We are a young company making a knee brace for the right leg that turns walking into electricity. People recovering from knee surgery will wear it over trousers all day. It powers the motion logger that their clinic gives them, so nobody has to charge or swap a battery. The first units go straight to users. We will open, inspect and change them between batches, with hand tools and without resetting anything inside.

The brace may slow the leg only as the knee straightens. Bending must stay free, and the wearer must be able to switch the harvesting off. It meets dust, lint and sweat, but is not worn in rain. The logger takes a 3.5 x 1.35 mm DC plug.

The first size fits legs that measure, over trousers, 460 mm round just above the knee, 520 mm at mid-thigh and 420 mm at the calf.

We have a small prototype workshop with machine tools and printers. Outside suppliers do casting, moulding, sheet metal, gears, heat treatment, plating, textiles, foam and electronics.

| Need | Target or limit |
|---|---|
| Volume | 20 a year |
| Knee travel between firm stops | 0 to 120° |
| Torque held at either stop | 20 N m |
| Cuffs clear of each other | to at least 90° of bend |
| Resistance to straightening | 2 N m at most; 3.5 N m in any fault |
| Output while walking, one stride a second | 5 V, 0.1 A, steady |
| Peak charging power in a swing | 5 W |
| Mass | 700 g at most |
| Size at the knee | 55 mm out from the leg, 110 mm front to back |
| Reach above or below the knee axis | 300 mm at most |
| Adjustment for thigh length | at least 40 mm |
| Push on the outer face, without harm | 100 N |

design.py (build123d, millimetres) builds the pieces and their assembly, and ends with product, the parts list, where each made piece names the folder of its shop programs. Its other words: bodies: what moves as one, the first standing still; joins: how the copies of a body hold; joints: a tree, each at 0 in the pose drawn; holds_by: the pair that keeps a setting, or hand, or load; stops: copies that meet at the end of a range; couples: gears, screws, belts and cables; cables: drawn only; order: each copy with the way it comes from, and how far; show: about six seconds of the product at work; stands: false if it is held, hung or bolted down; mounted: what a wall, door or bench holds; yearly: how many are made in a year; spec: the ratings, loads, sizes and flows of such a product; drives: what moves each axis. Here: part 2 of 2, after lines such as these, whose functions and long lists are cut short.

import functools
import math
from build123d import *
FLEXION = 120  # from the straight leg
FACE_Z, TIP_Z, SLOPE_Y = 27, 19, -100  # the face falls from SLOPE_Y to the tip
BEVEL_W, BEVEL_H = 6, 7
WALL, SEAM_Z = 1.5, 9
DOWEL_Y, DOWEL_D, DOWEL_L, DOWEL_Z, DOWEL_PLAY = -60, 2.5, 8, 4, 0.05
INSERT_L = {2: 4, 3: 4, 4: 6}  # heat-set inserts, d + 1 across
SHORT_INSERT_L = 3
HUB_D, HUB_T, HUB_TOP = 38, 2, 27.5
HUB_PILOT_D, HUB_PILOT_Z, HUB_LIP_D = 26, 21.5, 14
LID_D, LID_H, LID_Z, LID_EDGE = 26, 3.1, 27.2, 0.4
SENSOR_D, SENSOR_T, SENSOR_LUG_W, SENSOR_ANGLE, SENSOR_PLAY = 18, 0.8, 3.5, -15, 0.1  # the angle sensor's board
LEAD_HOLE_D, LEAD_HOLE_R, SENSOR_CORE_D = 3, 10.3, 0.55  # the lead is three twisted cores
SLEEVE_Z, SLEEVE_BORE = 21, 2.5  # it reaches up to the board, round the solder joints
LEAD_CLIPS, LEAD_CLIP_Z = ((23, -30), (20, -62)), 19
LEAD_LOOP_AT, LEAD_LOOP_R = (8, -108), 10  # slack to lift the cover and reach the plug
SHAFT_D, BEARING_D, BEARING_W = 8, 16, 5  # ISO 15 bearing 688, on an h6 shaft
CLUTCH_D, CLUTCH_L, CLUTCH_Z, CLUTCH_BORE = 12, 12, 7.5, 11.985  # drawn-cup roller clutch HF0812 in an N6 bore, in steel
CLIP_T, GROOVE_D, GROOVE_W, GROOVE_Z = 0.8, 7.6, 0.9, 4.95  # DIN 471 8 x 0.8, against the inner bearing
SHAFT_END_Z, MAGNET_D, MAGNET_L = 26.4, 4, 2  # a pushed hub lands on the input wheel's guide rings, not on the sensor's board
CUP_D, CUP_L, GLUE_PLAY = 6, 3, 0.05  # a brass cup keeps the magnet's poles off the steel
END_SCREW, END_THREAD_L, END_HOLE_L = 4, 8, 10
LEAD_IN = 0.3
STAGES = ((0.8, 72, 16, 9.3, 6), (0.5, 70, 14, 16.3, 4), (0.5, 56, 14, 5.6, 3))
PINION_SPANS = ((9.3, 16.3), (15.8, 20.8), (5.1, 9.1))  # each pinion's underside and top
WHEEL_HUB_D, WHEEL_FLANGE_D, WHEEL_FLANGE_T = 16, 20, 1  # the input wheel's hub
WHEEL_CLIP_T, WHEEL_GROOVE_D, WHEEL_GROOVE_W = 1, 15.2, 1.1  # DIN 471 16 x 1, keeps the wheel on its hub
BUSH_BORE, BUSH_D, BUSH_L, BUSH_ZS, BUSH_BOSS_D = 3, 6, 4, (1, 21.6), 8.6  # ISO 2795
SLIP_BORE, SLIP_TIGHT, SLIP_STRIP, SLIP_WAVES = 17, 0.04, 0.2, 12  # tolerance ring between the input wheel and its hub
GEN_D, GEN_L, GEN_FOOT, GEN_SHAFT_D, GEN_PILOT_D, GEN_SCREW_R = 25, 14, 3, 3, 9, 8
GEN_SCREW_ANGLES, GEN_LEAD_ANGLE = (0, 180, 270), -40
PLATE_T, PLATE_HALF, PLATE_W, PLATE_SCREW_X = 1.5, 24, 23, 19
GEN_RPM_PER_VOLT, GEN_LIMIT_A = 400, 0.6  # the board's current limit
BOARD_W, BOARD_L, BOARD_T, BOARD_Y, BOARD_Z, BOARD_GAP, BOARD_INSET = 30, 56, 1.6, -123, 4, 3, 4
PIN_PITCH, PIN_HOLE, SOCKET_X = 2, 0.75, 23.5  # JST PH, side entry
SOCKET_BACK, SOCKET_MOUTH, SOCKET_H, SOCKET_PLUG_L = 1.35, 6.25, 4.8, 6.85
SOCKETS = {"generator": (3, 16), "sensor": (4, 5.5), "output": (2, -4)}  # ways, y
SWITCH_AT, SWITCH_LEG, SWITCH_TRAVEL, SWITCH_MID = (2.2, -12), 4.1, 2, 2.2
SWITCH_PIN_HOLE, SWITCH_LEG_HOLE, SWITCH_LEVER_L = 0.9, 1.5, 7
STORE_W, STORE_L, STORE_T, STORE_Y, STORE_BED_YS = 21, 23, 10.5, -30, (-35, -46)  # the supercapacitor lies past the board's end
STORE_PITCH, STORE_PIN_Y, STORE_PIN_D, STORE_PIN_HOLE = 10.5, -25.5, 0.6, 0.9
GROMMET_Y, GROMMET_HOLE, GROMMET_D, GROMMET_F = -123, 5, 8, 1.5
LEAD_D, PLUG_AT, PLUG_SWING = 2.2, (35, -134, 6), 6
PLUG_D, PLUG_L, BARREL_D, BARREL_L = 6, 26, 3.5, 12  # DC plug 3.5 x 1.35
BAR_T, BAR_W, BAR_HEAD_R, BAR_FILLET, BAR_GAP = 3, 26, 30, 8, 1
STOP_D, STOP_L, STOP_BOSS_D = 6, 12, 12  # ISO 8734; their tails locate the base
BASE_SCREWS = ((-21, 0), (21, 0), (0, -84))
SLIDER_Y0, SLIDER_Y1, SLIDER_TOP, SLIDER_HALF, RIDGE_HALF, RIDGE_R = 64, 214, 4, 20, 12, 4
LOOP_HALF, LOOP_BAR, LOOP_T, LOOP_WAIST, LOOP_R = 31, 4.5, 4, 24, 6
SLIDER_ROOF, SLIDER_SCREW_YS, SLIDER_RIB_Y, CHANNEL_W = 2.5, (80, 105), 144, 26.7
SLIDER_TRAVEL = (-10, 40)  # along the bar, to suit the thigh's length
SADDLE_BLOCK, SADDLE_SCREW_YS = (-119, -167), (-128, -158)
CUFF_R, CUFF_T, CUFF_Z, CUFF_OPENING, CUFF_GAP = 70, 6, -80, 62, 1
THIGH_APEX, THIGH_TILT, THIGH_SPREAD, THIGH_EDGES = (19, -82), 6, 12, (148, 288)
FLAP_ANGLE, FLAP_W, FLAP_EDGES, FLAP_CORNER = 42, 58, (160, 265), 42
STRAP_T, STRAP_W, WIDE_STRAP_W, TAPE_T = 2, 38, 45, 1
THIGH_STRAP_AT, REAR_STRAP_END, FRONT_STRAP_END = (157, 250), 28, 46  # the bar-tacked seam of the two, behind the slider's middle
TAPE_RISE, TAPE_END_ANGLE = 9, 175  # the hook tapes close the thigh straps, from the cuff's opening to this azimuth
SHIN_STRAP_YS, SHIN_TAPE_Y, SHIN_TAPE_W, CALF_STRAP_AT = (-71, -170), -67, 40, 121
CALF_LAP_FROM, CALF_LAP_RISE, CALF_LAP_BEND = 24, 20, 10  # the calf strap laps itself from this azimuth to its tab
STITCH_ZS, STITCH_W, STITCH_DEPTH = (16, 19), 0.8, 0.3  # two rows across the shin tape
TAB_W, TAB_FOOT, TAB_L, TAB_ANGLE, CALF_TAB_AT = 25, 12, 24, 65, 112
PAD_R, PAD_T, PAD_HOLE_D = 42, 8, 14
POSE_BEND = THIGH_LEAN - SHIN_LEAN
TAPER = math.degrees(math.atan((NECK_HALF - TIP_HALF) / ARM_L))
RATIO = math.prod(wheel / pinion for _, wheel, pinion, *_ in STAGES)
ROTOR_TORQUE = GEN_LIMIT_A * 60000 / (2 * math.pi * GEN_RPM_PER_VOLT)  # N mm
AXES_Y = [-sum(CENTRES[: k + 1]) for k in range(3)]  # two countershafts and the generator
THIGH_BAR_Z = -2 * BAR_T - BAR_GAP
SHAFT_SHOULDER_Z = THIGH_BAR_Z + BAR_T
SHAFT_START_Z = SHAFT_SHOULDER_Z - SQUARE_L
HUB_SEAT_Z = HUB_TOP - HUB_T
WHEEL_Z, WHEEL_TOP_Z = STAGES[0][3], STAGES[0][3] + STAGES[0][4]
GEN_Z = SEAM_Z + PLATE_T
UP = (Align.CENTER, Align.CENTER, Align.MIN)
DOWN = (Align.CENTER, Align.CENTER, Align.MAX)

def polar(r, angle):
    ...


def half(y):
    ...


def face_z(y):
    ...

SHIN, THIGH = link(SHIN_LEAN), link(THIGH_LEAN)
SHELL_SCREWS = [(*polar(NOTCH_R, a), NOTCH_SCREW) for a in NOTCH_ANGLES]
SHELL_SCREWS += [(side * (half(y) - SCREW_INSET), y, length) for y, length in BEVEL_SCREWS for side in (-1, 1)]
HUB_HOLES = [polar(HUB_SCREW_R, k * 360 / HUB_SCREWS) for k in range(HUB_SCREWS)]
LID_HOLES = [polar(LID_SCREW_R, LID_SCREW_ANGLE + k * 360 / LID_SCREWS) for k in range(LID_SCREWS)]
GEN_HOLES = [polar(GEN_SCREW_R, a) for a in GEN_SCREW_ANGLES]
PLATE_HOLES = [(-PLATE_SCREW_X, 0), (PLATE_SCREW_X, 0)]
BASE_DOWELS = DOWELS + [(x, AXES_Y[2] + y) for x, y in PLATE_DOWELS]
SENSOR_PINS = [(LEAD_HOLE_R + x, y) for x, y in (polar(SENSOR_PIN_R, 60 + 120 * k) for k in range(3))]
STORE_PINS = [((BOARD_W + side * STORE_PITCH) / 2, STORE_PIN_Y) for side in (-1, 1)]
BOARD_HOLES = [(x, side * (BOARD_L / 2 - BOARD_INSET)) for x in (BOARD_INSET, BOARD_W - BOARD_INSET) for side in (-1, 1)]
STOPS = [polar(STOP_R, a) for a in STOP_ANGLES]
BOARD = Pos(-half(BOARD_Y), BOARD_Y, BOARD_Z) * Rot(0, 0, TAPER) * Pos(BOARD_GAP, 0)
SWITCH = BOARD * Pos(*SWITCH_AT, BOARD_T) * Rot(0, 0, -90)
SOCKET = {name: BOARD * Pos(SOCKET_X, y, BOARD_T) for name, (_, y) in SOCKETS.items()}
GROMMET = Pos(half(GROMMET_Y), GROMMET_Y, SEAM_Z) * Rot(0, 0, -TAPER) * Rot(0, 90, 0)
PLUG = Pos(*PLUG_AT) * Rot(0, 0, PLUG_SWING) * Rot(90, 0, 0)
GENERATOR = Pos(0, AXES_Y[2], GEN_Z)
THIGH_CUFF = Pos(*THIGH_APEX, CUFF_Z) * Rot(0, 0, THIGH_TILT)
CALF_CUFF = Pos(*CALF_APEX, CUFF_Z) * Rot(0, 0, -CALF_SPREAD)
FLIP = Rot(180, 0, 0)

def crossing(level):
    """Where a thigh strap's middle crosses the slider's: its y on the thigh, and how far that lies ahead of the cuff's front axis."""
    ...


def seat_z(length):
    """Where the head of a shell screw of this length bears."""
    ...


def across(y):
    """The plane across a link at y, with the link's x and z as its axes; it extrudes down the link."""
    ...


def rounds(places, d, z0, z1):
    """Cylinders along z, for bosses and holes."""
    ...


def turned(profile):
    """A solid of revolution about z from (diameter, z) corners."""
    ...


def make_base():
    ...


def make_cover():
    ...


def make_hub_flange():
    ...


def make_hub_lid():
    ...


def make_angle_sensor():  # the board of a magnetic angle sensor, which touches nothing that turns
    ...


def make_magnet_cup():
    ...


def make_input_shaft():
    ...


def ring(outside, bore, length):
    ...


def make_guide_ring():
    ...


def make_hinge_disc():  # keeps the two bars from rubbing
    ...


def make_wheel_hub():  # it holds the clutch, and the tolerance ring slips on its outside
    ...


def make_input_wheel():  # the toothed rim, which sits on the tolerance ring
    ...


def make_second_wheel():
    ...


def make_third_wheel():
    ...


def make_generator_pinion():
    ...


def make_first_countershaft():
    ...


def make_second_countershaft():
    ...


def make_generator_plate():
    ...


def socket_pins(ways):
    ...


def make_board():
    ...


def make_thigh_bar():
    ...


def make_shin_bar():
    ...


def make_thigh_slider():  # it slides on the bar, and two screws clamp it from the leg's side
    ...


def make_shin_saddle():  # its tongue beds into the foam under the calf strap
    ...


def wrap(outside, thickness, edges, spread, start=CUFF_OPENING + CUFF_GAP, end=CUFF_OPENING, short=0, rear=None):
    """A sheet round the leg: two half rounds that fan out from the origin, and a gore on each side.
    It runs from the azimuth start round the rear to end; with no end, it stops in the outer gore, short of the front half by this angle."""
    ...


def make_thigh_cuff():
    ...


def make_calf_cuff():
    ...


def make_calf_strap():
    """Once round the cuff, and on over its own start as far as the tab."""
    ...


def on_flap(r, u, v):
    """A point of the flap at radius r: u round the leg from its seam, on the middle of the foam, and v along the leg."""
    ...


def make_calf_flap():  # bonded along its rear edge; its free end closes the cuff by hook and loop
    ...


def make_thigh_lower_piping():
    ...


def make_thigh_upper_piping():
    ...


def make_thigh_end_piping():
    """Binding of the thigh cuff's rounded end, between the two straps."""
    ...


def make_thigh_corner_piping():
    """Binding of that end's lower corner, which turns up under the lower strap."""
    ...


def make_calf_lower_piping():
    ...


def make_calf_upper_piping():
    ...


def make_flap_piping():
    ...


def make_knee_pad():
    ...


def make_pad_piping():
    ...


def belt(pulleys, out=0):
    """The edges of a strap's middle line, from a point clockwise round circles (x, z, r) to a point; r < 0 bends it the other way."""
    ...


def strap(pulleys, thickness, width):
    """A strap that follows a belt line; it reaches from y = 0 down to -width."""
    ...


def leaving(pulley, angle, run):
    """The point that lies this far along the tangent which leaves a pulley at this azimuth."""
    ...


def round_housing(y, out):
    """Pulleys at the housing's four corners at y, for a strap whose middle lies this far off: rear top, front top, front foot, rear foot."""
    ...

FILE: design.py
def shin_strap_line(y):
    """Once round the housing and the shin bar; the ends overlap at the rear."""
    x = -half(y) - STRAP_T / 2
    return [(x, 2, 0), *round_housing(y, STRAP_T / 2), (x - STRAP_T - 0.2, face_z(y) - BEVEL_H, 0)]


def round_slider(level, out):
    """Pulleys for a band whose middle lies this far off the slider's ridge and the cuff's front, in the cuff's frame."""
    x, z, skew = crossing(level)[1], SLIDER_TOP - RIDGE_R - CUFF_Z, STRAP_W / 2 * math.tan(math.radians(THIGH_TILT))
    return [(x - RIDGE_HALF - skew, z, RIDGE_R + out), (x + RIDGE_HALF + skew, z, RIDGE_R + out), (0, 0, CUFF_R + out)]


def front_strap_line(level):
    """From its seam on the rear strap through both loops and over the slider, to the cuff's opening."""
    x, z, pulleys = crossing(level)[1], CUFF_R + STRAP_T + MID, round_slider(level, MID)
    return [(x - FRONT_STRAP_END, z, 0), (x - LOOP_HALF, z + RIDGE_R, -RIDGE_R), *pulleys, leaving(pulleys[-1], CUFF_OPENING - 4, 4)]


def rear_strap_span(level):
    """A rear strap's edges, and the angle by which it stops short of the cuff's front half, behind the slider."""
    near = THIGH_STRAP_AT[level]
    return (near, near + STRAP_W), math.degrees(math.asin((REAR_STRAP_END - crossing(level)[1]) / (near + STRAP_W / 2)))


def rear_strap(level):
    """From the slider round the rear and the inner side to the cuff's opening, where the hook tape takes it."""
    edges, short = rear_strap_span(level)
    return wrap(CUFF_R + STRAP_T, STRAP_T, edges, THIGH_SPREAD, end=None, short=short)


def calf_lap_line():
    """The calf strap's outer end: it climbs onto its own start, with the hook tape between the two."""
    over = (0, 0, CUFF_R + STRAP_T + TAPE_T + MID)
    return [(0, CUFF_R + MID, 0), (CALF_LAP_RISE, CUFF_R + MID - CALF_LAP_BEND, CALF_LAP_BEND), over, leaving(over, CALF_TAB_AT, TAB_FOOT / 2)]


def calf_tape_line():
    lap = (0, 0, CUFF_R + OVER)
    return [leaving(lap, CALF_LAP_FROM + 2, -2), lap, leaving(lap, CALF_TAB_AT, 2)]


def lower_tape_line():
    """Sewn on the lower front strap, from the loop forward; past the opening it hooks on the rear strap."""
    ramp = belt([leaving(round_slider(0, OVER)[1], 0, -1), *round_slider(0, OVER)[1:], leaving((0, 0, CUFF_R + OVER), TAPE_END_ANGLE, 4)])[2]
    start = ramp @ 0.4
    return [(start.X, start.Y, 0), (0, 0, CUFF_R + OVER), leaving((0, 0, CUFF_R + OVER), TAPE_END_ANGLE, 4)]


def upper_tape_line():
    """Sewn on the upper front strap across the slider; it passes over the front loop and hooks on the rear strap."""
    rear, front, cuff = round_slider(1, OVER)
    return [leaving(rear, 0, 0), front, (crossing(1)[1] + LOOP_HALF, -CUFF_Z - 1, LOOP_T / 2 + 1.5), cuff, leaving(cuff, TAPE_END_ANGLE, 4)]


MID, OVER = STRAP_T / 2, STRAP_T + TAPE_T / 2  # the middle of a strap, and of a tape on it, above what they lie on
SHIN_TAPE_X = half(SHIN_STRAP_YS[0]) + OVER
STRAPS = {  # middle line, thickness, width
    "lower front": (front_strap_line(0), STRAP_T, STRAP_W),
    "upper front": (front_strap_line(1), STRAP_T, STRAP_W),
    "calf lap": (calf_lap_line(), STRAP_T, STRAP_W),
    "calf tape": (calf_tape_line(), TAPE_T, STRAP_W),
    "lower tape": (lower_tape_line(), TAPE_T, STRAP_W),
    "upper tape": (upper_tape_line(), TAPE_T, STRAP_W),
    "upper shin": (shin_strap_line(SHIN_STRAP_YS[0]), STRAP_T, WIDE_STRAP_W),
    "lower shin": (shin_strap_line(SHIN_STRAP_YS[1]), STRAP_T, STRAP_W),
    "shin tape": ([(-SHIN_TAPE_X - STRAP_T - 0.2, 0, 0), (BEVEL_W - half(SHIN_STRAP_YS[0]) - STRAP_T - 0.2, FACE_Z - BEVEL_W, BEVEL_W + OVER),
                   round_housing(SHIN_STRAP_YS[0], OVER)[1], (SHIN_TAPE_X, -BAR_T, 0)], TAPE_T, SHIN_TAPE_W),
    "tab": ([(-TAB_FOOT, TAPE_T / 2, 0), (0, TAPE_T / 2 + 3, -3), leaving((0, TAPE_T / 2 + 3, -3), -TAB_ANGLE, TAB_L)], TAPE_T, TAB_W),
}


def make_lower_front_strap():
    return strap(*STRAPS["lower front"])


def make_upper_front_strap():
    return strap(*STRAPS["upper front"])


def make_lower_rear_strap():
    return rear_strap(0)


def make_upper_rear_strap():
    return rear_strap(1)


def make_lower_thigh_tape():
    return strap(*STRAPS["lower tape"])


def make_upper_thigh_tape():
    return strap(*STRAPS["upper tape"])


def make_upper_shin_strap():
    return strap(*STRAPS["upper shin"])


def make_lower_shin_strap():
    return strap(*STRAPS["lower shin"])


def make_shin_tape():
    with BuildPart() as tape:
        add(strap(*STRAPS["shin tape"]))
        with Locations(*[(SHIN_TAPE_X + TAPE_T / 2, -SHIN_TAPE_W / 2, z) for z in STITCH_ZS]):  # the stitches lie sunk in the tape
            Box(2 * STITCH_DEPTH, SHIN_TAPE_W, STITCH_W, mode=Mode.SUBTRACT)
    return tape.part


def make_calf_tape():
    return strap(*STRAPS["calf tape"])


def make_pull_tab():
    return strap(*STRAPS["tab"])


# ---------------------------------------------------------------- bought parts


def screw(d, length, head, socket, depth):
    """A socket screw from its head's profile; the head bears on z = 0."""
    with BuildPart() as part:
        add(turned([(0, -length), (0.8 * d, -length), (d, 0.1 * d - length), *head, (0, head[-1][1])]))
        with BuildSketch(Plane.XY.offset(head[-1][1])):
            RegularPolygon(socket / 2, 6, major_radius=False)
        extrude(amount=-depth, mode=Mode.SUBTRACT)
    return part.part


def cap_screw(d, length):  # ISO 4762
    head = {1.6: 3, 2: 3.8}[d]
    return screw(d, length, [(d, 0), (head, 0), (head, 0.9 * d), (head - 0.15 * d, d)], 1.5, 0.55 * d)


def make_button_screw():  # ISO 7380 M4 x 8
    return screw(4, 8, [(4, 0), (7.6, 0), (7.6, 0.3), (6.9, 0.9), (3.1, 2.2)], 2.5, 1.3)


def make_sunk_screw():  # ISO 10642 M3 x 6
    return screw(3, 6, [(3, -1.86), (6.72, 0)], 2, 1.3)


def insert(d, length):
    return turned([(d, 0), (d, -length), (d + 1, -length), (d + 1, 0)])


def make_end_washer():  # ISO 7093 M4
    return ring(12, 4.3, 1)


def pin(d, length):  # ISO 8734
    c = 0.1 * d
    return turned([(0, 0), (d - c, 0), (d, c), (d, length - c), (d - c, length), (0, length)])


def make_bearing_inner():
    return ring(10.6, SHAFT_D, BEARING_W)


def make_bearing_outer():
    return turned([(11, 0), (BEARING_D - 0.4, 0), (BEARING_D, 0.2), (BEARING_D, BEARING_W - 0.2), (BEARING_D - 0.4, BEARING_W), (11, BEARING_W)])


def make_bush():
    with BuildPart() as bush:
        add(ring(BUSH_D, BUSH_BORE, BUSH_L))
        chamfer(bush.edges().filter_by(GeomType.CIRCLE), 0.2)
    return bush.part


def make_clutch_cup():
    d = CLUTCH_D
    return turned([(8.6, 0), (d - 0.6, 0), (d, 0.3), (d, CLUTCH_L - 0.3), (d - 0.6, CLUTCH_L), (8.6, CLUTCH_L),
                   (8.6, CLUTCH_L - 0.6), (11, CLUTCH_L - 0.6), (11, 0.6), (8.6, 0.6)])


def make_clutch_rollers():
    with BuildPart() as rollers:
        with Locations((0, 0, 0.7)):
            add(ring(10.4, 9, CLUTCH_L - 1.4))  # the cage with its springs
        add(rounds([polar(4.74, 45 * k) for k in range(8)], 1.48, 2, CLUTCH_L - 2))
    return rollers.part


def circlip(groove_d, t, band, lug, gap, ear):
    """A shaft circlip in its groove: the band's mean width, then the lugs' height, gap and width."""
    inner, x = groove_d / 2, (gap + ear) / 2
    with BuildPart() as clip:
        with BuildSketch():
            with Locations((0, band / 4)):
                Circle(inner + band)
            Rectangle(gap + 2 * ear, inner + lug, align=(Align.CENTER, Align.MAX))
            Circle(inner + lug, mode=Mode.INTERSECT)
            Circle(inner, mode=Mode.SUBTRACT)
            Rectangle(gap, 2 * inner + lug, align=(Align.CENTER, Align.MAX), mode=Mode.SUBTRACT)
            with Locations((-x, -inner - lug / 2), (x, -inner - lug / 2)):
                Circle(ear / 4, mode=Mode.SUBTRACT)
        extrude(amount=t)
    return clip.part


def make_circlip():
    return circlip(GROOVE_D, CLIP_T, 1.2, 3.2, 1.8, 2.4)


def make_wheel_circlip():
    return circlip(WHEEL_GROOVE_D, WHEEL_CLIP_T, 1.7, 3.7, 3, 3.6)


def make_generator_stator():
    with BuildPart() as stator:
        add(turned([(GEN_SHAFT_D + 0.06, -1), (GEN_PILOT_D, -1), (GEN_PILOT_D, 0), (GEN_D, 0), (GEN_D, GEN_FOOT), (7, GEN_FOOT),
                    (7, GEN_L - 1.8), (GEN_SHAFT_D + 0.06, GEN_L - 1.8)]))
        with BuildSketch(Plane.XY.offset(GEN_FOOT + 1.5)):  # twelve wound poles
            Circle(5.5)
            with PolarLocations(7.4, 12):
                Rectangle(4.8, 2.4)
            Circle(GEN_SHAFT_D, mode=Mode.SUBTRACT)
        extrude(amount=GEN_L - GEN_FOOT - 4)
        add(rounds(GEN_HOLES, 2, 0, GEN_FOOT), mode=Mode.SUBTRACT)
    return stator.part


def make_generator_rotor():
    end = PINION_SPANS[2][0] - GEN_Z
    with BuildPart() as rotor:
        add(turned([(0, end), (GEN_SHAFT_D - 0.4, end), (GEN_SHAFT_D, end + 0.2), (GEN_SHAFT_D, GEN_L - 1.7), (7, GEN_L - 1.7), (7, GEN_L - 1.2),
            (GEN_D - 4.4, GEN_L - 1.2),
                    (GEN_D - 4.4, GEN_FOOT + 0.4), (GEN_D, GEN_FOOT + 0.4), (GEN_D, GEN_L - 0.6), (GEN_D - 1.2, GEN_L), (0, GEN_L)]))
        add(rounds([polar(7.2, 60 * k) for k in range(6)], 4.4, GEN_L - 1.2, GEN_L), mode=Mode.SUBTRACT)
    return rotor.part


def make_magnet():
    return turned([(0, 0), (MAGNET_D, 0), (MAGNET_D, MAGNET_L), (0, MAGNET_L)])


def make_tolerance_ring():
    """A split band of spring steel; its waves grip the input wheel's bore, and its plain inside slips on the hub."""
    bore, width, crest = WHEEL_HUB_D - SLIP_TIGHT, STAGES[0][4], (SLIP_BORE + SLIP_TIGHT) / 2
    with BuildPart() as band:
        add(ring(bore + 2 * SLIP_STRIP, bore, width))
        with Locations((0, 0, LEAD_IN)):
            with PolarLocations(0, SLIP_WAVES, start_angle=180 / SLIP_WAVES):
                Box(SLIP_BORE, 1.2, width - 2 * LEAD_IN, align=(Align.MIN, Align.CENTER, Align.MIN))
        Cylinder(crest, width, align=UP, mode=Mode.INTERSECT)
        Cylinder(bore / 2, width, align=UP, mode=Mode.SUBTRACT)
        Box(SLIP_BORE, 0.4, width, align=(Align.MIN, Align.CENTER, Align.MIN), mode=Mode.SUBTRACT)
    return band.part


def make_supercapacitor():
    """Two cells in one sleeve, in the board's frame; its leads are bent down into the board."""
    with BuildPart() as store:
        with BuildSketch(across(STORE_Y)):
            with Locations((BOARD_W / 2, STORE_T / 2)):
                SlotOverall(STORE_W, STORE_T)
        extrude(amount=STORE_L)
        for x, y in STORE_PINS:
            with BuildLine(Plane.YZ.offset(x)) as wire:
                FilletPolyline((STORE_Y, STORE_T / 2), (y, STORE_T / 2), (y, -1), radius=1.5)
            with BuildSketch(Plane.XY.offset(-1)):
                with Locations((x, y)):
                    Circle(STORE_PIN_D / 2)
            sweep(path=wire.wire())
    return store.part


def plug_nose(ways, play=0):
    """The keyed part of a PH plug, which enters its socket along -x."""
    with BuildPart() as nose:
        with BuildSketch(Plane.YZ.offset(SOCKET_MOUTH)):
            with Locations((0, SOCKET_H / 2 - 0.1)):
                Rectangle(ways * PIN_PITCH + 0.7 + play, 3.3 + play)
                Rectangle(ways * PIN_PITCH - 2.4 + play, SOCKET_H / 2 + 0.1, align=(Align.CENTER, Align.MIN))
        extrude(amount=-5)
    return nose.part


def socket(ways):
    with BuildPart() as part:
        with Locations((-SOCKET_BACK, 0, 0)):
            Box(SOCKET_BACK + SOCKET_MOUTH, ways * PIN_PITCH + 1.9, SOCKET_H, align=(Align.MIN, Align.CENTER, Align.MIN))
        add(plug_nose(ways, -0.04), mode=Mode.SUBTRACT)
        with Locations(*[(0, y, 0) for y in socket_pins(ways)]):
            Box(0.5, 0.5, 3.4, align=DOWN)
    return part.part


def socket_plug(ways):
    with BuildPart() as part:
        add(plug_nose(ways))
        with Locations((SOCKET_MOUTH, 0, 0.3)):
            Box(SOCKET_PLUG_L - 5, ways * PIN_PITCH + 1.8, 4.5, align=(Align.MIN, Align.CENTER, Align.MIN))
    return part.part


def make_switch_body():
    with BuildPart() as body:
        Box(8.6, 4.5, 2 * SWITCH_MID, align=UP)
        with Locations((0, -2.25, SWITCH_MID)):
            Box(2 * SWITCH_TRAVEL + 0.2, 2, 1.7, mode=Mode.SUBTRACT)
        with Locations(*[(x, 0, 0) for x in socket_pins(3)]):
            Box(0.6, 0.4, 3.2, align=DOWN)
        with Locations((-SWITCH_LEG, 0, 0), (SWITCH_LEG, 0, 0)):
            Box(0.3, 1.1, 3, align=DOWN)
    return body.part


def make_switch_lever():
    with BuildPart() as lever:
        with Locations((SWITCH_TRAVEL / 2, -1.3, SWITCH_MID)):
            Box(2, SWITCH_LEVER_L + 0.95, 1.5, align=(Align.CENTER, Align.MAX, Align.CENTER))
    return lever.part


def make_grommet():
    f, c = GROMMET_F, 0.5
    return turned([(3, f), (GROMMET_D - 2 * c, f), (GROMMET_D, f - c), (GROMMET_D, 0), (GROMMET_HOLE, 0), (GROMMET_HOLE, -WALL),
                   (GROMMET_D, -WALL), (GROMMET_D, c - WALL - f), (GROMMET_D - 2 * c, -WALL - f), (3, -WALL - f)])


def make_lead_sleeve():  # lines the hole for the sensor's lead
    return ring(LEAD_HOLE_D + 0.04, SLEEVE_BORE, LID_Z - SLEEVE_Z)


def make_cable_tie():
    with BuildPart() as tie:
        Cylinder(LEAD_D / 2 + 1, 2.5)
        with Locations((0, LEAD_D / 2 + 2.3, 0)):
            Box(5, 3.6, 4.7)
        Cylinder(LEAD_D / 2, 5, mode=Mode.SUBTRACT)
    return tie.part


def make_plug_grip():
    with BuildPart() as grip:
        add(turned([(0, 0), (3.4, 0), (4.4, 8), (PLUG_D, 9), (PLUG_D, PLUG_L - 1), (PLUG_D - 1, PLUG_L), (0, PLUG_L)]))
        with Locations(*[(0, 0, z) for z in (1.5, 3.5, 5.5)]):  # ribs of the bend relief
            add(ring(PLUG_D, 2.8, 0.8), mode=Mode.SUBTRACT)
        with Locations(*[(0, 0, PLUG_L - z) for z in (4, 10)]):  # the collar
            add(ring(PLUG_D + 1, PLUG_D - 1, 1), mode=Mode.SUBTRACT)
    return grip.part


def make_plug_barrel():
    with BuildPart() as barrel:
        add(turned([(0, PLUG_L), (4.8, PLUG_L), (4.8, PLUG_L + 2), (BARREL_D, PLUG_L + 2), (BARREL_D, PLUG_L + BARREL_L), (1.35, PLUG_L + BARREL_L),
                    (1.35, PLUG_L + 3), (0, PLUG_L + 3)]))
        with Locations(*[(0, 0, PLUG_L + BARREL_L - z) for z in (2, 4.5)]):  # rings at the tip
            add(ring(BARREL_D + 1, BARREL_D - 0.5, 0.8), mode=Mode.SUBTRACT)
    return barrel.part


def meshed(stage, pinion):
    """Turns a wheel to show a tooth to the next axis down the shin, or a pinion to show a gap to the one before."""
    return Rot(0, 0, 90 + 180 / STAGES[stage][2] if pinion else -90)


if __name__ == "__main__":
    first, second = SHIN * Pos(0, AXES_Y[0]), SHIN * Pos(0, AXES_Y[1])
    *_, wheel_z, wheel_w = STAGES[1]
    bush, guide, inner, outer = make_bush(), make_guide_ring(), make_bearing_inner(), make_bearing_outer()
    m2 = {length: cap_screw(2, length) for length in (4, 5, 6, 8, 12, 16)}
    lid_screw, sunk, button, dowel = cap_screw(1.6, 6), make_sunk_screw(), make_button_screw(), pin(DOWEL_D, DOWEL_L)
    long_m2, short_m2, m3, m4 = insert(2, INSERT_L[2]), insert(2, SHORT_INSERT_L), insert(3, INSERT_L[3]), insert(4, INSERT_L[4])
    shell_screws = lambda length: [SHIN * Pos(x, y, seat_z(l)) * m2[l] for x, y, l in SHELL_SCREWS if l == length]
    front = THIGH * THIGH_CUFF
    lower, upper = (Pos(0, at + STRAP_W) for at in THIGH_STRAP_AT)
    tab, stop = make_pull_tab(), pin(STOP_D, STOP_L)
    assembly = Compound(children=[
        THIGH * Pos(0, 0, THIGH_BAR_Z) * make_thigh_bar(),  # Thigh bar-1
        THIGH * make_thigh_slider(),  # Thigh slider-1
        *[THIGH * Pos(0, y, SHAFT_SHOULDER_Z) * FLIP * m4 for y in SLIDER_SCREW_YS],  # Insert M4
        *[THIGH * Pos(0, y, THIGH_BAR_Z) * FLIP * button for y in SLIDER_SCREW_YS],  # Button screw
        THIGH * Pos(0, 0, THIGH_BAR_Z - 1) * FLIP * button,  # Button screw-3
        THIGH * Pos(0, 0, THIGH_BAR_Z - 1) * make_end_washer(),  # End washer-1
        THIGH * make_input_shaft(),  # Input shaft-1
        THIGH * Pos(0, 0, SHAFT_SHOULDER_Z) * make_hinge_disc(),  # Hinge disc-1
        *[THIGH * Pos(0, 0, z) * inner for z in (0, HUB_PILOT_Z)],  # Bearing inner ring
        THIGH * Pos(0, 0, BEARING_W) * make_circlip(),  # Circlip-1
        THIGH * Pos(0, 0, SHAFT_END_Z - CUP_L) * make_magnet_cup(),  # Magnet cup-1
        THIGH * Pos(0, 0, SHAFT_END_Z - MAGNET_L) * make_magnet(),  # Magnet-1
        THIGH * Pos(0, 0, THIGH_BAR_Z - PAD_T) * make_knee_pad(),  # Knee pad-1
        THIGH * Pos(0, 0, THIGH_BAR_Z - PAD_T / 2) * make_pad_piping(),  # Pad piping-1
        THIGH * THIGH_CUFF * make_thigh_cuff(),  # Thigh cuff-1
        THIGH * THIGH_CUFF * make_thigh_lower_piping(),  # Thigh lower piping-1
        THIGH * THIGH_CUFF * make_thigh_upper_piping(),  # Thigh upper piping-1
        THIGH * THIGH_CUFF * make_thigh_end_piping(),  # Thigh end piping-1
        THIGH * THIGH_CUFF * make_thigh_corner_piping(),  # Thigh corner piping-1
        front * lower * make_lower_front_strap(),  # Lower front strap-1
        front * upper * make_upper_front_strap(),  # Upper front strap-1
        front * make_lower_rear_strap(),  # Lower rear strap-1
        front * make_upper_rear_strap(),  # Upper rear strap-1
        front * lower * Pos(0, TAPE_RISE) * make_lower_thigh_tape(),  # Lower thigh tape-1
        front * upper * make_upper_thigh_tape(),  # Upper thigh tape-1
        SHIN * make_base(),  # Base-1
        SHIN * make_cover(),  # Cover-1
        *[SHIN * Pos(x, y, SEAM_Z) * long_m2 for x, y, _ in SHELL_SCREWS],  # Insert M2
        *[SHIN * Pos(x, AXES_Y[2], SEAM_Z) * long_m2 for x, _ in PLATE_HOLES],  # Insert M2
        *[SHIN * BOARD * Pos(x, y) * short_m2 for x, y in BOARD_HOLES],  # Short insert M2
        *[SHIN * Pos(x, y, HUB_SEAT_Z) * short_m2 for x, y in HUB_HOLES],  # Short insert M2
        *[SHIN * Pos(x, y) * FLIP * m3 for x, y in BASE_SCREWS],  # Insert M3
        *[SHIN * Pos(0, y, -BAR_T) * m3 for y in SADDLE_SCREW_YS],  # Insert M3
        *[SHIN * Pos(x, y, DOWEL_Z) * dowel for x, y in BASE_DOWELS],  # Dowel
        *shell_screws(6),  # Screw M2x6
        *shell_screws(8),  # Screw M2x8
        *shell_screws(12),  # Screw M2x12
        *shell_screws(16),  # Screw M2x16
        SHIN * make_hub_flange(),  # Hub flange-1
        SHIN * Pos(*polar(LEAD_HOLE_R, SENSOR_ANGLE), SLEEVE_Z) * make_lead_sleeve(),  # Lead sleeve-1
        *[SHIN * Pos(x, y, HUB_TOP) * m2[5] for x, y in HUB_HOLES],  # Screw M2x5
        SHIN * Pos(0, 0, LID_Z) * make_hub_lid(),  # Hub lid-1
        *[SHIN * Pos(x, y, LID_Z + LID_H) * lid_screw for x, y in LID_HOLES],  # Lid screw
        SHIN * Pos(0, 0, LID_Z) * Rot(0, 0, SENSOR_ANGLE) * make_angle_sensor(),  # Angle sensor-1
        *[SHIN * Pos(0, 0, z) * outer for z in (0, HUB_PILOT_Z)],  # Bearing outer ring
        *[SHIN * Pos(0, y, z) * bush for z in BUSH_ZS for y in AXES_Y[:2]],  # Bush
        SHIN * make_wheel_hub(),  # Wheel hub-1
        SHIN * Pos(0, 0, WHEEL_Z) * make_tolerance_ring(),  # Tolerance ring-1
        SHIN * meshed(0, False) * make_input_wheel(),  # Input wheel-1
        SHIN * Pos(0, 0, WHEEL_TOP_Z) * make_wheel_circlip(),  # Wheel circlip-1
        SHIN * Pos(0, 0, CLUTCH_Z) * make_clutch_cup(),  # Clutch cup-1
        SHIN * Pos(0, 0, CLUTCH_Z) * make_clutch_rollers(),  # Clutch rollers-1
        *[SHIN * end * guide for end in (Pos(0, 0, CLUTCH_Z) * FLIP, Pos(0, 0, CLUTCH_Z + CLUTCH_L))],  # Guide ring
        first * meshed(0, True) * make_first_countershaft(),  # First countershaft-1
        first * meshed(1, False) * Pos(0, 0, 2 * wheel_z + wheel_w) * FLIP * make_second_wheel(),  # Second wheel-1
        second * meshed(1, True) * make_second_countershaft(),  # Second countershaft-1
        second * meshed(2, False) * make_third_wheel(),  # Third wheel-1
        SHIN * Pos(0, AXES_Y[2]) * meshed(2, True) * make_generator_pinion(),  # Generator pinion-1
        SHIN * GENERATOR * make_generator_rotor(),  # Generator rotor-1
        SHIN * GENERATOR * make_generator_stator(),  # Generator stator-1
        SHIN * GENERATOR * Pos(0, 0, -PLATE_T) * make_generator_plate(),  # Generator plate-1
        *[SHIN * GENERATOR * Pos(x, y) * m2[5] for x, y in PLATE_HOLES],  # Screw M2x5
        *[SHIN * GENERATOR * Pos(x, y, -PLATE_T) * FLIP * m2[4] for x, y in GEN_HOLES],  # Screw M2x4
        SHIN * BOARD * make_board(),  # Board-1
        *[SHIN * BOARD * Pos(x, y, BOARD_T) * m2[4] for x, y in BOARD_HOLES],  # Screw M2x4
        SHIN * BOARD * make_supercapacitor(),  # Supercapacitor-1
        SHIN * SOCKET["generator"] * socket(3),  # Generator socket-1
        SHIN * SOCKET["generator"] * socket_plug(3),  # Generator plug-1
        SHIN * SOCKET["sensor"] * socket(4),  # Sensor socket-1
        SHIN * SOCKET["sensor"] * socket_plug(4),  # Sensor plug-1
        SHIN * SOCKET["output"] * socket(2),  # Output socket-1
        SHIN * SOCKET["output"] * socket_plug(2),  # Output plug-1
        SHIN * SWITCH * make_switch_body(),  # Switch body-1
        SHIN * SWITCH * make_switch_lever(),  # Switch lever-1
        SHIN * GROMMET * make_grommet(),  # Grommet-1
        SHIN * GROMMET * Pos(0, 0, -WALL - GROMMET_F - 2.35) * make_cable_tie(),  # Cable tie-1
        SHIN * PLUG * make_plug_grip(),  # DC plug grip-1
        SHIN * PLUG * make_plug_barrel(),  # DC plug barrel-1
        SHIN * Pos(0, 0, -BAR_T) * make_shin_bar(),  # Shin bar-1
        *[SHIN * Pos(x, y, THIGH_BAR_Z + 0.2) * stop for x, y in STOPS],  # Stop pin
        *[SHIN * Pos(x, y, -BAR_T) * FLIP * sunk for x, y in BASE_SCREWS],  # Countersunk screw
        *[SHIN * Pos(0, y) * sunk for y in SADDLE_SCREW_YS],  # Countersunk screw
        SHIN * make_shin_saddle(),  # Shin saddle-1
        SHIN * CALF_CUFF * make_calf_cuff(),  # Calf cuff-1
        SHIN * CALF_CUFF * make_calf_flap(),  # Calf flap-1
        SHIN * CALF_CUFF * make_flap_piping(),  # Flap piping-1
        SHIN * CALF_CUFF * make_calf_lower_piping(),  # Calf lower piping-1
        SHIN * CALF_CUFF * make_calf_upper_piping(),  # Calf upper piping-1
        SHIN * CALF_CUFF * make_calf_strap(),  # Calf strap-1
        SHIN * CALF_CUFF * Pos(0, CALF_STRAP_AT + STRAP_W) * make_calf_tape(),  # Calf tape-1
        SHIN * Pos(0, SHIN_STRAP_YS[0]) * make_upper_shin_strap(),  # Upper shin strap-1
        SHIN * Pos(0, SHIN_STRAP_YS[1]) * make_lower_shin_strap(),  # Lower shin strap-1
        SHIN * Pos(0, SHIN_TAPE_Y) * make_shin_tape(),  # Shin tape-1
        SHIN * Pos(-SHIN_TAPE_X - STRAP_T - 0.2 - TAPE_T / 2, SHIN_TAPE_Y - SHIN_TAPE_W + 8, 8) * Rot(0, -90, 0) * Rot(0, 0, 180) * tab,  # Pull tab-1
        SHIN * CALF_CUFF * Rot(0, CALF_TAB_AT, 0) * Pos(TAB_FOOT / 2, CALF_STRAP_AT + TAB_W, CUFF_R + 2 * STRAP_T + TAPE_T) * tab,  # Pull tab-2
    ])


def spot(link_frame, *xyz):
    return [round(v, 3) for v in (link_frame * Pos(*xyz)).position]


def way(link_frame, *xyz):
    return [round(v, 4) for v in (link_frame * Pos(*xyz)).position - link_frame.position]


def copies(name, first, last):
    return [f"{name}-{k}" for k in range(first, last + 1)]


def made(name, material, finish, **more):
    return {name: {"folder": name.lower().replace(" ", "_"), "material": material, "finish": finish, **more}}


def bought(name, what, material, finish, grams, **more):
    return {name: {"bought": what, "material": material, "finish": finish, "grams": grams, **more}}


def tapped(d, pitch, places, z0, z1):
    return [{"male": False, "d": d, "pitch": pitch, "from": [x, y, z0], "to": [x, y, z1]} for x, y in places]


def put(names, direction, travel=40):
    return {"put": names, "from": direction, "travel": travel}


def plugged(*names):
    return {"put": list(names), "path": [way(SHIN * BOARD, 6, 0, 0), [0, -40, 0]]}


def wound(*names):
    return [{"put": [name], "in_place": "wound"} for name in names]


def lead(d, finish, *points):
    """A cable in the shin link through (point, direction) pairs."""
    return {"d": d, "finish": finish, "through": [["shin", spot(SHIN, *p), way(SHIN, *v)] for p, v in points]}


def into_plug(name, pin=0):
    """The end of a lead at the back of a board plug."""
    return tuple((SOCKET[name] * Pos(SOCKET_MOUTH + SOCKET_PLUG_L - 5, pin, SOCKET_H / 2)).position), (*polar(-1, TAPER), 0)


def phase_lead(k):
    angle, pin = GEN_LEAD_ANGLE - 9 * k, -PIN_PITCH * (1 - k)
    x, y = polar(GEN_D / 2, angle)
    return lead(1, ("yellow plastic", "red plastic", "blue plastic")[k], ((x, AXES_Y[2] + y, GEN_Z + 1.6), (*polar(1, angle), 0)),
                ((16 - 2 * k, -97, GEN_Z), (0, -1, -0.15)), into_plug("generator", pin))


def service_loop(lift):
    """One falling turn of the sensor's lead above the board."""
    (x, y), turns = LEAD_LOOP_AT, [-90 * k for k in range(5)]
    return [((x + polar(LEAD_LOOP_R, a)[0], y + polar(LEAD_LOOP_R, a)[1], LEAD_CLIP_Z + lift + a / 72), (*polar(1, a - 90), -0.1)) for a in turns]


def sensor_core(k):
    """Supply, signal or ground: from its hole in the sensor's board through the sleeve and the hooks to its pin. The twist is left out"""
    (x0, y0, _), lift = Vector(*SENSOR_PINS[-1 - k]).rotate(Axis.Z, SENSOR_ANGLE), (k - 1) * SENSOR_CORE_D
    return lead(SENSOR_CORE_D, ("red plastic", "white plastic", "black plastic")[k], *[((x0, y0, z), (0, 0, -1)) for z in (LID_Z, SLEEVE_Z)],
                ((*polar(LEAD_HOLE_R + 4.5, SENSOR_ANGLE - 5), LEAD_CLIP_Z - 1.2 + lift), (*polar(1, SENSOR_ANGLE - 15), 0)),
                *[((x, y, LEAD_CLIP_Z + lift), (0, -1, 0)) for x, y in LEAD_CLIPS], *service_loop(lift), into_plug("sensor", socket_pins(4)[k]))


def through_grommet(depth):
    return tuple((GROMMET * Pos(0, 0, depth)).position), (*polar(1, -TAPER), 0)


OUT, IN, KNEE_AXIS = [0, -1, 0], [0, 1, 0], [0, 1, 0]
GENERATOR_NAME = f"flat brushless outrunner 25 x 14, 3-phase, {GEN_RPM_PER_VOLT} rpm/V, 1.6 ohm, 1 A, shaft 3, as generator"
CLUTCH_NAME = "drawn-cup roller clutch HF0812, 8 x 12 x 12, 3.1 N m, one-way bearing"
SLIP_NAME = "tolerance ring 16 x 17 x 6, waves outward, as a torque limiter that slips at 2.2 to 2.9 N m"
STORE_NAME = "supercapacitor module 2.5 F 6 V, 0.1 ohm, two balanced cells, 21 x 23 x 10.5"
SWITCH_NAME = f"slide switch SPDT, 50 V 0.3 A, 8.6 x 4.4, 2 mm travel, lever {SWITCH_LEVER_L}, right angle"
PLUG_NAME = "DC plug 3.5 x 1.35, moulded on its lead, 5 V 1 A"
FOAM, LOOP_FABRIC, HOOK_TAPE = "#222126 fabric", "#151518 fabric", "#2b2d33 fabric"
PIPINGS = {"Pad piping": 1.7, "Thigh lower piping": 2.7, "Thigh upper piping": 3.2, "Thigh end piping": 0.3, "Thigh corner piping": 0.15,
           "Calf lower piping": 2.4, "Calf upper piping": 2.8, "Flap piping": 0.8}  # grams
CAP_SCREWS = {"Screw M2x4": 7, "Screw M2x5": 8, "Screw M2x6": 2, "Screw M2x8": 2, "Screw M2x12": 2, "Screw M2x16": 2}

SHELL_SCREW_COPIES = [f"Screw M2x{length}-{k}" for length in (6, 8, 12, 16) for k in (1, 2)]
PLUGGED = ("Generator", "Sensor", "Output")
BONDED = [*[(f"Thigh {edge} piping-1", "Thigh cuff-1") for edge in ("lower", "upper", "end", "corner")],
          *[(f"Calf {edge} piping-1", "Calf cuff-1") for edge in ("lower", "upper")],
          ("Pad piping-1", "Knee pad-1"), ("Flap piping-1", "Calf flap-1"), ("Calf flap-1", "Calf cuff-1"),
          ("Lower rear strap-1", "Thigh cuff-1"), ("Upper rear strap-1", "Thigh cuff-1")]
SEWN = [("Pull tab-1", "Shin tape-1"), ("Pull tab-2", "Calf strap-1"), ("Calf tape-1", "Calf strap-1"),
        *[(f"{level} {other}-1", f"{level} front strap-1") for level in ("Lower", "Upper") for other in ("rear strap", "thigh tape")]]
PADDED = [("Knee pad-1", "Thigh bar-1"), ("Thigh cuff-1", "Thigh slider-1"), ("Calf cuff-1", "Shin saddle-1")]
HOOKED = [("Lower thigh tape-1", "Lower rear strap-1"), ("Upper thigh tape-1", "Upper rear strap-1"), ("Shin tape-1", "Upper shin strap-1")]
WRAPPED = [("Upper shin strap-1", "Cover-1"), ("Lower shin strap-1", "Cover-1"), ("Calf strap-1", "Calf cuff-1")]
INSERTS = {"Base-1": [*copies("Insert M2", 1, 10), *copies("Short insert M2", 1, 4), *copies("Insert M3", 1, 3)],
           "Cover-1": copies("Short insert M2", 5, 10), "Shin saddle-1": copies("Insert M3", 4, 5), "Thigh slider-1": copies("Insert M4", 1, 2)}

product = {
    "name": "Knee energy harvester with brace",
    "yearly": 20,
    "pieces": {
        **made("Base", "PA12", "#f4f1e6 plastic"),
        **made("Cover", "PA12", "#f4f1e6 plastic"),
        **made("Hub flange", "aluminium 6061-T6", "aluminium", threads=tapped(1.6, 0.35, LID_HOLES, LID_Z, HUB_PILOT_Z)),
        **made("Hub lid", "aluminium 6061-T6", "aluminium"),
        **made("Input shaft", "bearing steel 100Cr6", "ground steel",
            threads=tapped(END_SCREW, 0.7, [(0, 0)], SHAFT_START_Z, SHAFT_START_Z + END_THREAD_L)),
        **made("Wheel hub", "case-hardening steel 16MnCr5", "steel"),
        **made("Input wheel", "aluminium 7075-T6", "aluminium"),
        **made("First countershaft", "case-hardening steel 16MnCr5", "steel"),
        **made("Second countershaft", "case-hardening steel 16MnCr5", "steel"),
        **made("Second wheel", "aluminium 7075-T6", "aluminium"),
        **made("Third wheel", "acetal (POM)", "white plastic"),
        **made("Generator pinion", "brass C360", "brass"),
        **made("Generator plate", "aluminium 5052-H32", "aluminium"),
        **made("Guide ring", "phosphor bronze", "bronze, brass-coloured"),
        **made("Hinge disc", "acetal (POM)", "black plastic"),
        **made("Magnet cup", "brass C360", "brass"),
        **made("Board", "FR4", "green plastic"),
        **made("Angle sensor", "FR4", "green plastic"),
        **made("Thigh bar", "aluminium 6061-T6", "black anodised"),
        **made("Shin bar", "aluminium 6061-T6", "black anodised"),
        **made("Thigh slider", "PA12", "#24262b plastic"),
        **made("Shin saddle", "PA12", "#24262b plastic"),
        **{k: v for name in ("Thigh cuff", "Calf cuff", "Calf flap", "Knee pad") for k, v in made(name, "foam", FOAM).items()},
        **{k: v for name in ("Lower front strap", "Upper front strap", "Lower rear strap", "Upper rear strap", "Calf strap", "Upper shin strap",
            "Lower shin strap") for k, v in made(name, "fabric", LOOP_FABRIC).items()},
        **{k: v for name in ("Lower thigh tape", "Upper thigh tape", "Shin tape", "Calf tape", "Pull tab")
            for k, v in made(name, "fabric", HOOK_TAPE).items()},
        **{name: {"bought": "covered foam piping cord, 6 mm, cut to length", "material": "foam", "finish": HOOK_TAPE, "grams": grams}
            for name, grams in PIPINGS.items()},
        **bought("Generator stator", GENERATOR_NAME, "steel", "copper", 14, threads=tapped(2, 0.4, GEN_HOLES, 0, GEN_FOOT)),
        **bought("Generator rotor", GENERATOR_NAME, "steel", "blackened steel", 10),
        **bought("Clutch cup", CLUTCH_NAME, "hardened steel", "steel", 2),
        **bought("Clutch rollers", CLUTCH_NAME, "hardened steel", "steel", 1.5),
        **bought("Tolerance ring", SLIP_NAME, "stainless spring steel 301", "stainless steel", 0.5),
        **bought("Magnet", "neodymium magnet 4 x 2, N45, magnetised across its diameter", "NdFeB", "nickel", 0.19),
        **bought("Supercapacitor", STORE_NAME, "aluminium", "blue plastic", 5),
        **bought("Switch body", SWITCH_NAME, "zinc steel", "zinc steel", 0.37),
        **bought("Switch lever", SWITCH_NAME, "pom", "black plastic", 0.05),
        **bought("DC plug grip", PLUG_NAME, "PVC", "black plastic", 1),
        **bought("DC plug barrel", PLUG_NAME, "brass", "nickel", 0.9),
        **bought("Bush", "sintered bronze bush 3 x 6 x 4", "sintered bronze SINT-A50, oil-soaked", "bronze, brass-coloured", 0.56),
        **bought("Circlip", "shaft circlip DIN 471 8 x 0.8, groove 7.6 x 0.9", "spring steel", "blackened spring steel", 0.235, flexible=True),
        **bought("Wheel circlip", "shaft circlip DIN 471 16 x 1, groove 15.2 x 1.1", "spring steel", "blackened spring steel", 0.7, flexible=True),
        **bought("Stop pin", "hardened dowel pin 6 m6 x 12, steel, ISO 8734", "hardened steel, 60 HRC", "ground steel", 2.65),
        **bought("Dowel", "hardened dowel pin 2.5 m6 x 8, steel, ISO 8734", "hardened steel, 60 HRC", "ground steel", 0.3),
        **bought("End washer", "large washer ISO7093 M4, 12 x 1, zinc steel", "zinc steel", "zinc steel", 0.77),
        **bought("Grommet", "rubber grommet for a 5 mm hole, 5 x 3, 1.5 mm panel", "rubber", "black rubber", 0.19),
        **bought("Lead sleeve", "silicone insulating sleeve 2.5 x 3, as a cable bush", "silicone", "black rubber", 0.02),
        **bought("Cable tie", "nylon tie, 2.5 wide, drawn tight on the output lead as its strain relief", "pa66", "natural white nylon", 0.12),
        **{f"{name} socket": {"bought": f"JST PH side-entry socket S{SOCKETS[name.lower()][0]}B-PH-K, 2 A", "material": "pa66", "finish": "white plastic",
            "grams": 0.2} for name in PLUGGED},
        **{f"{name} plug": {"bought": f"JST PH keyed crimp plug PHR-{SOCKETS[name.lower()][0]}, 2 A", "material": "pa66", "finish": "white plastic",
            "grams": 0.15} for name in PLUGGED},
        "Bearing inner ring": {"bought": "BEARING 688"},
        "Bearing outer ring": {"bought": "BEARING 688"},
        **{name: {"bought": f"ISO4762 {name.split()[1]}", "finish": "stainless steel"} for name in CAP_SCREWS},
        "Lid screw": {"bought": "ISO4762 M1.6x6", "finish": "stainless steel"},
        "Button screw": {"bought": "ISO7380 M4x8", "finish": "stainless steel"},
        "Countersunk screw": {"bought": "ISO10642 M3x6", "finish": "stainless steel"},
        "Insert M2": {"bought": "INSERT M2x4"},
        "Short insert M2": {"bought": "INSERT M2x3"},
        "Insert M3": {"bought": "INSERT M3x4"},
        "Insert M4": {"bought": "INSERT M4x6"},
    },
    "bodies": {
        "thigh": ["Thigh slider-1"],
        "upright": ["Thigh bar-1", "Button screw-3", "End washer-1", "Input shaft-1", "Hinge disc-1", *copies("Bearing inner ring", 1, 2), "Circlip-1",
                    "Magnet cup-1", "Magnet-1", "Knee pad-1", "Pad piping-1"],
        "shin": ["Base-1", "Cover-1", *copies("Insert M2", 1, 10), *copies("Short insert M2", 1, 10), *copies("Insert M3", 1, 5), *copies("Dowel", 1, 4),
                 *[c for name, count in CAP_SCREWS.items() for c in copies(name, 1, count)],
                 "Hub flange-1", "Lead sleeve-1", "Hub lid-1", *copies("Lid screw", 1, 4), "Angle sensor-1",
                 *copies("Bearing outer ring", 1, 2), *copies("Bush", 1, 4), "Generator stator-1", "Generator plate-1",
                 "Board-1", "Supercapacitor-1", *[f"{name} {part}-1" for name in PLUGGED for part in ("socket", "plug")], "Switch body-1",
                 "Grommet-1", "Cable tie-1", "DC plug grip-1", "DC plug barrel-1",
                 "Shin bar-1", *copies("Stop pin", 1, 2), *copies("Countersunk screw", 1, 5), "Shin saddle-1",
                 "Calf cuff-1", "Calf flap-1", "Flap piping-1", "Calf lower piping-1", "Calf upper piping-1", "Calf strap-1", "Calf tape-1",
                 "Upper shin strap-1", "Lower shin strap-1", "Shin tape-1", *copies("Pull tab", 1, 2)],
        "input wheel": ["Wheel hub-1", "Tolerance ring-1", "Input wheel-1", "Wheel circlip-1", "Clutch cup-1", "Clutch rollers-1",
                        *copies("Guide ring", 1, 2)],
        "first countershaft": ["First countershaft-1", "Second wheel-1"],
        "second countershaft": ["Second countershaft-1", "Third wheel-1"],
        "rotor": ["Generator rotor-1", "Generator pinion-1"],
        "switch lever": ["Switch lever-1"],
    },
    "joins": [
        *[[c, piece, "press"] for piece, inserts in INSERTS.items() for c in inserts],  # they are melted in with a hot tip
        *[[c, "Base-1", "press"] for c in (*copies("Dowel", 1, 4), *copies("Bush", 1, 2), "Bearing outer ring-1")],
        *[[c, "Cover-1", "press"] for c in copies("Bush", 3, 4)],
        *[[c, "Shin bar-1", "press"] for c in copies("Stop pin", 1, 2)],
        *[[c, "Wheel hub-1", "press"] for c in ("Clutch cup-1", *copies("Guide ring", 1, 2))],  # the rings' steps flush with the hub's faces
        ["Bearing outer ring-2", "Hub flange-1", "press"], ["Lead sleeve-1", "Hub flange-1", "press"],
        # The tolerance ring slips at 2.2 to 2.9 N m of the knee: above the braking, below the clutch's 3.1 N m
        ["Tolerance ring-1", "Wheel hub-1", "press"], ["Input wheel-1", "Tolerance ring-1", "press"],
        ["Wheel circlip-1", "Wheel hub-1", "snap"], ["Second wheel-1", "First countershaft-1", "press"],
        ["Magnet cup-1", "Input shaft-1", "glue"], ["Magnet-1", "Magnet cup-1", "glue"],
        ["Supercapacitor-1", "Board-1", "solder"], ["Supercapacitor-1", "Base-1", "glue"],  # bedded in silicone
        ["Third wheel-1", "Second countershaft-1", "press"],  # on a knurl
        ["Generator pinion-1", "Generator rotor-1", "press"],  # with retaining compound as well
        ["Circlip-1", "Input shaft-1", "snap"], ["Switch body-1", "Board-1", "solder"],
        *[[f"{name} socket-1", "Board-1", "solder"] for name in PLUGGED],
        *[[f"{name} plug-1", f"{name} socket-1", "press"] for name in PLUGGED],  # friction locks that pull out by hand
        *[[a, b, "glue"] for a, b in BONDED],
        *[[a, b, "sew"] for a, b in SEWN],
        *[[a, b, "glue"] for a, b in PADDED],  # stuck-on hook tape grips the foam's face, which peels off to reach the screws
        *[[a, b, "sew"] for a, b in HOOKED],  # hook-and-loop closures, with laps of about 140 mm on the thigh
        *[[a, b, "tie"] for a, b in WRAPPED],  # each laps itself and closes by hook and loop, the calf strap over 110 mm
    ],
    "joints": [
        # The fitter sets the upright's length and clamps it with the slider's two screws, before the cuff is pressed on
        {"name": "length", "type": "slide", "on": "thigh", "moves": "upright", "at": spot(THIGH, 0, SLIDER_SCREW_YS[0], SHAFT_SHOULDER_Z),
         "axis": way(THIGH, 0, -1, 0), "range": list(SLIDER_TRAVEL), "holds_by": ["Thigh bar-1", "Thigh slider-1"]},
        {"name": "knee", "type": "hinge", "on": "upright", "moves": "shin", "at": spot(SHIN, 0, 0, 0), "axis": KNEE_AXIS,
         "range": [-POSE_BEND, FLEXION - POSE_BEND], "holds_by": "load"},
        {"name": "input wheel", "type": "hinge", "on": "shin", "moves": "input wheel", "at": spot(SHIN, 0, 0, CLUTCH_Z), "axis": KNEE_AXIS},
        *[{"name": name, "type": "hinge", "on": "shin", "moves": name, "at": spot(SHIN, 0, y, FACE_Z / 2), "axis": KNEE_AXIS}
          for name, y in zip(("first countershaft", "second countershaft", "rotor"), AXES_Y)],
        # The switch is drawn off; slid toward the knee, it joins its pins 1 and 2 and connects the generator
        {"name": "switch", "type": "slide", "on": "shin", "moves": "switch lever", "at": spot(SHIN * SWITCH, 0, 0, SWITCH_MID),
         "axis": way(SHIN * SWITCH, -1, 0, 0), "range": [0, SWITCH_TRAVEL], "holds_by": ["Switch lever-1", "Switch body-1"]},
    ],
    "drives": [],
    "stops": [*[{"joint": "knee", "at": at, "between": [c, "Thigh bar-1"]} for at in (-POSE_BEND, FLEXION - POSE_BEND) for c in copies("Stop pin", 1, 2)],
              *[{"joint": "length", "at": at, "between": [c, "Thigh bar-1"]} for at, c in zip(SLIDER_TRAVEL, copies("Button screw", 1, 2))]],
    "couples": [
        {"follows": "input wheel", "drive": "knee", "ratio": -1, "between": ["Clutch rollers-1", "Input shaft-1"], "friction": True},
        {"follows": "first countershaft", "drive": "input wheel", "ratio": -STAGES[0][1] / STAGES[0][2], "between": ["First countershaft-1", "Input wheel-1"]},
        {"follows": "second countershaft", "drive": "first countershaft", "ratio": -STAGES[1][1] / STAGES[1][2],
            "between": ["Second countershaft-1", "Second wheel-1"]},
        {"follows": "rotor", "drive": "second countershaft", "ratio": -STAGES[2][1] / STAGES[2][2], "between": ["Generator pinion-1", "Third wheel-1"]},
    ],
    # Rails. Generator: three phases, 2.15 V for each rad/s of the knee (10.7 V in walking, 43 V in a sprint), 0.6 A, by three leads to socket J1.
    # Two 0.63 A fuses and a bridge of six 100 V Schottky diodes follow; the diodes keep stored charge from driving the leg.
    # Stop circuit: the slide switch turns off a MOSFET straight behind the bridge, which parts the generator from all else, the clamp too.
    # Bus, to 60 V: its clamp conducts only above 28 rad/s. A shunt and its amplifier throttle the step-down converter at 0.6 A of generator current,
    # whatever the store, the load or the controller do: 14 N mm at the rotor, 1.5 to 2 N m at the knee with the losses of the gears.
    # A 10 uF reservoir ahead of the shunt steadies the bus against the windings' inductance, and the converter starts at 4.2 V, below the store's voltage.
    # Store, 5.2 V: the converter charges the 2.5 F supercapacitor through a blocking diode, with 5 W for a part of each swing.
    # It feeds the angle sensor (10 mA, three-core lead to socket J3) and the controller (1 mA), which lets the current rise over 30 ms late in the swing.
    "cables": [
        *[phase_lead(k) for k in range(3)],
        *[sensor_core(k) for k in range(3)],
        lead(LEAD_D, "black rubber", (into_plug("output")[0], (*polar(1, TAPER), 0)), through_grommet(-8), through_grommet(1),
             (PLUG_AT, (*polar(1, PLUG_SWING - 90), 0))),
    ],
    # Every screw takes a medium thread locker that suits plastics, and the teeth a grease; neither is drawn
    "order": [
        {"put": ["Base-1"]},
        put([*copies("Insert M2", 1, 10), *copies("Short insert M2", 1, 4), *copies("Bush", 1, 2), *copies("Dowel", 1, 4)], OUT),
        put(copies("Insert M3", 1, 3), IN),
        put(["Bearing outer ring-1", "Bearing inner ring-1"], IN),
        {"group": "shin arm", "steps": [{"put": ["Shin saddle-1"]}, put(copies("Insert M3", 4, 5), OUT), put(["Shin bar-1"], OUT),
            put(copies("Countersunk screw", 4, 5), OUT), put(copies("Stop pin", 1, 2), OUT)]},
        put(["@shin arm"], IN),
        put(copies("Countersunk screw", 1, 3), IN),
        {"group": "shaft", "steps": [{"put": ["Input shaft-1"]}, put(["Magnet cup-1"], OUT), put(["Magnet-1"], OUT)]},
        put(["@shaft"], IN, 50),
        put(["Circlip-1"], OUT),
        {"group": "wheel", "steps": [{"put": ["Wheel hub-1"]}, put(["Clutch cup-1", "Clutch rollers-1"], IN),
                                     put(["Guide ring-1"], IN), put(["Guide ring-2"], OUT), put(["Tolerance ring-1"], OUT),
                                     put(["Input wheel-1"], OUT), put(["Wheel circlip-1"], OUT)]},
        put(["@wheel"], OUT),
        {"group": "second shaft", "steps": [{"put": ["Second countershaft-1"]}, put(["Third wheel-1"], IN)]},
        put(["@second shaft"], OUT),
        {"group": "generator", "steps": [{"put": ["Generator stator-1", "Generator rotor-1"]}, put(["Generator plate-1"], IN),
            put(copies("Screw M2x4", 1, 3), IN), put(["Generator pinion-1"], IN)]},
        put(["@generator"], OUT),
        put(copies("Screw M2x5", 7, 8), OUT),
        {"group": "first shaft", "steps": [{"put": ["First countershaft-1"]}, put(["Second wheel-1"], OUT)]},
        put(["@first shaft"], OUT),
        {"group": "board", "steps": [{"put": ["Board-1"]}, put([f"{name} socket-1" for name in PLUGGED], OUT), put(["Switch body-1", "Switch lever-1"], OUT),
            put(["Supercapacitor-1"], OUT)]},
        put(["@board"], OUT),
        put(copies("Screw M2x4", 4, 7), OUT),
        put(["DC plug grip-1", "DC plug barrel-1"], OUT),
        put(["Grommet-1"], OUT),
        put(["Cable tie-1"], OUT),
        plugged("Generator plug-1", "Output plug-1"),
        # The sensor's lead is soldered to its board and fed through the sleeve; it is then plugged in with the cover lying open beside the base.
        # It is drawn taut over the input wheel and fixed in both hooks with a dab of the supercapacitor's silicone, which isn't drawn
        # The magnet needs no clocking to the sensor, so the cover goes on and off with its hub at any angle of the knee.
        {"group": "cover", "steps": [
            {"put": ["Cover-1"]}, put(copies("Bush", 3, 4), IN), put(copies("Short insert M2", 5, 10), OUT),
            {"group": "hub", "steps": [{"put": ["Hub flange-1"]}, put(["Bearing outer ring-2", "Bearing inner ring-2"], IN), put(["Lead sleeve-1"], OUT)]},
            put(["@hub"], OUT), put(copies("Screw M2x5", 1, 6), OUT),
            put(["Angle sensor-1"], OUT), put(["Hub lid-1"], OUT), put(copies("Lid screw", 1, 4), OUT)]},
        plugged("Sensor plug-1"),
        put(["@cover"], OUT),
        put(SHELL_SCREW_COPIES, OUT),
        put(["Hinge disc-1"], IN),
        {"group": "thigh arm", "steps": [{"put": ["Thigh slider-1"]}, put(copies("Insert M4", 1, 2), IN), put(["Thigh bar-1"], IN),
            put(copies("Button screw", 1, 2), IN)]},
        put(["@thigh arm"], IN),
        put(["End washer-1"], IN),
        put(["Button screw-3"], IN),
        put(["Knee pad-1"], IN),
        *wound("Pad piping-1", "Upper shin strap-1", "Shin tape-1", "Lower shin strap-1"),
        put(["Pull tab-1"], way(SHIN, -1, 0, 0)),
        put(["Calf cuff-1"], IN),
        *wound("Calf lower piping-1", "Calf upper piping-1", "Calf strap-1", "Calf tape-1"),
        put(["Calf flap-1"], way(SHIN * CALF_CUFF, *on_flap(1, FLAP_W / 2, 0))),
        *wound("Flap piping-1"),
        put(["Pull tab-2"], way(SHIN * CALF_CUFF, 1, 0, 0)),
        put(["Thigh cuff-1"], IN),
        *wound("Thigh lower piping-1", "Thigh upper piping-1", "Thigh end piping-1", "Thigh corner piping-1", "Lower rear strap-1", "Upper rear strap-1",
            "Lower front strap-1", "Upper front strap-1", "Lower thigh tape-1", "Upper thigh tape-1"),
    ],
    "show": [{"move": {"switch": SWITCH_TRAVEL}, "seconds": 0.3}, {"move": {"knee": 62}, "seconds": 1.2}, {"move": {"knee": -POSE_BEND}, "seconds": 1.2},
             {"move": {"knee": 12}, "seconds": 0.5}, {"move": {"knee": 0}, "seconds": 0.5},
             {"move": {"knee": 90}, "seconds": 1.4}, {"move": {"knee": 0}, "seconds": 1.4}],
    "stands": False,
    "mounted": ["Thigh cuff-1"],  # the wearer's thigh holds it, and the shin the other cuff
    "spec": {"grams": 588, "volts": 5, "watts": 5, "loads": [{"joint": "knee", "newton_metres": 2}],
             "work": [{"drive": "knee", "by": "foot", "out": "rotor", "travel": FLEXION * RATIO, "newtons": round(ROTOR_TORQUE, 1)}]},
}
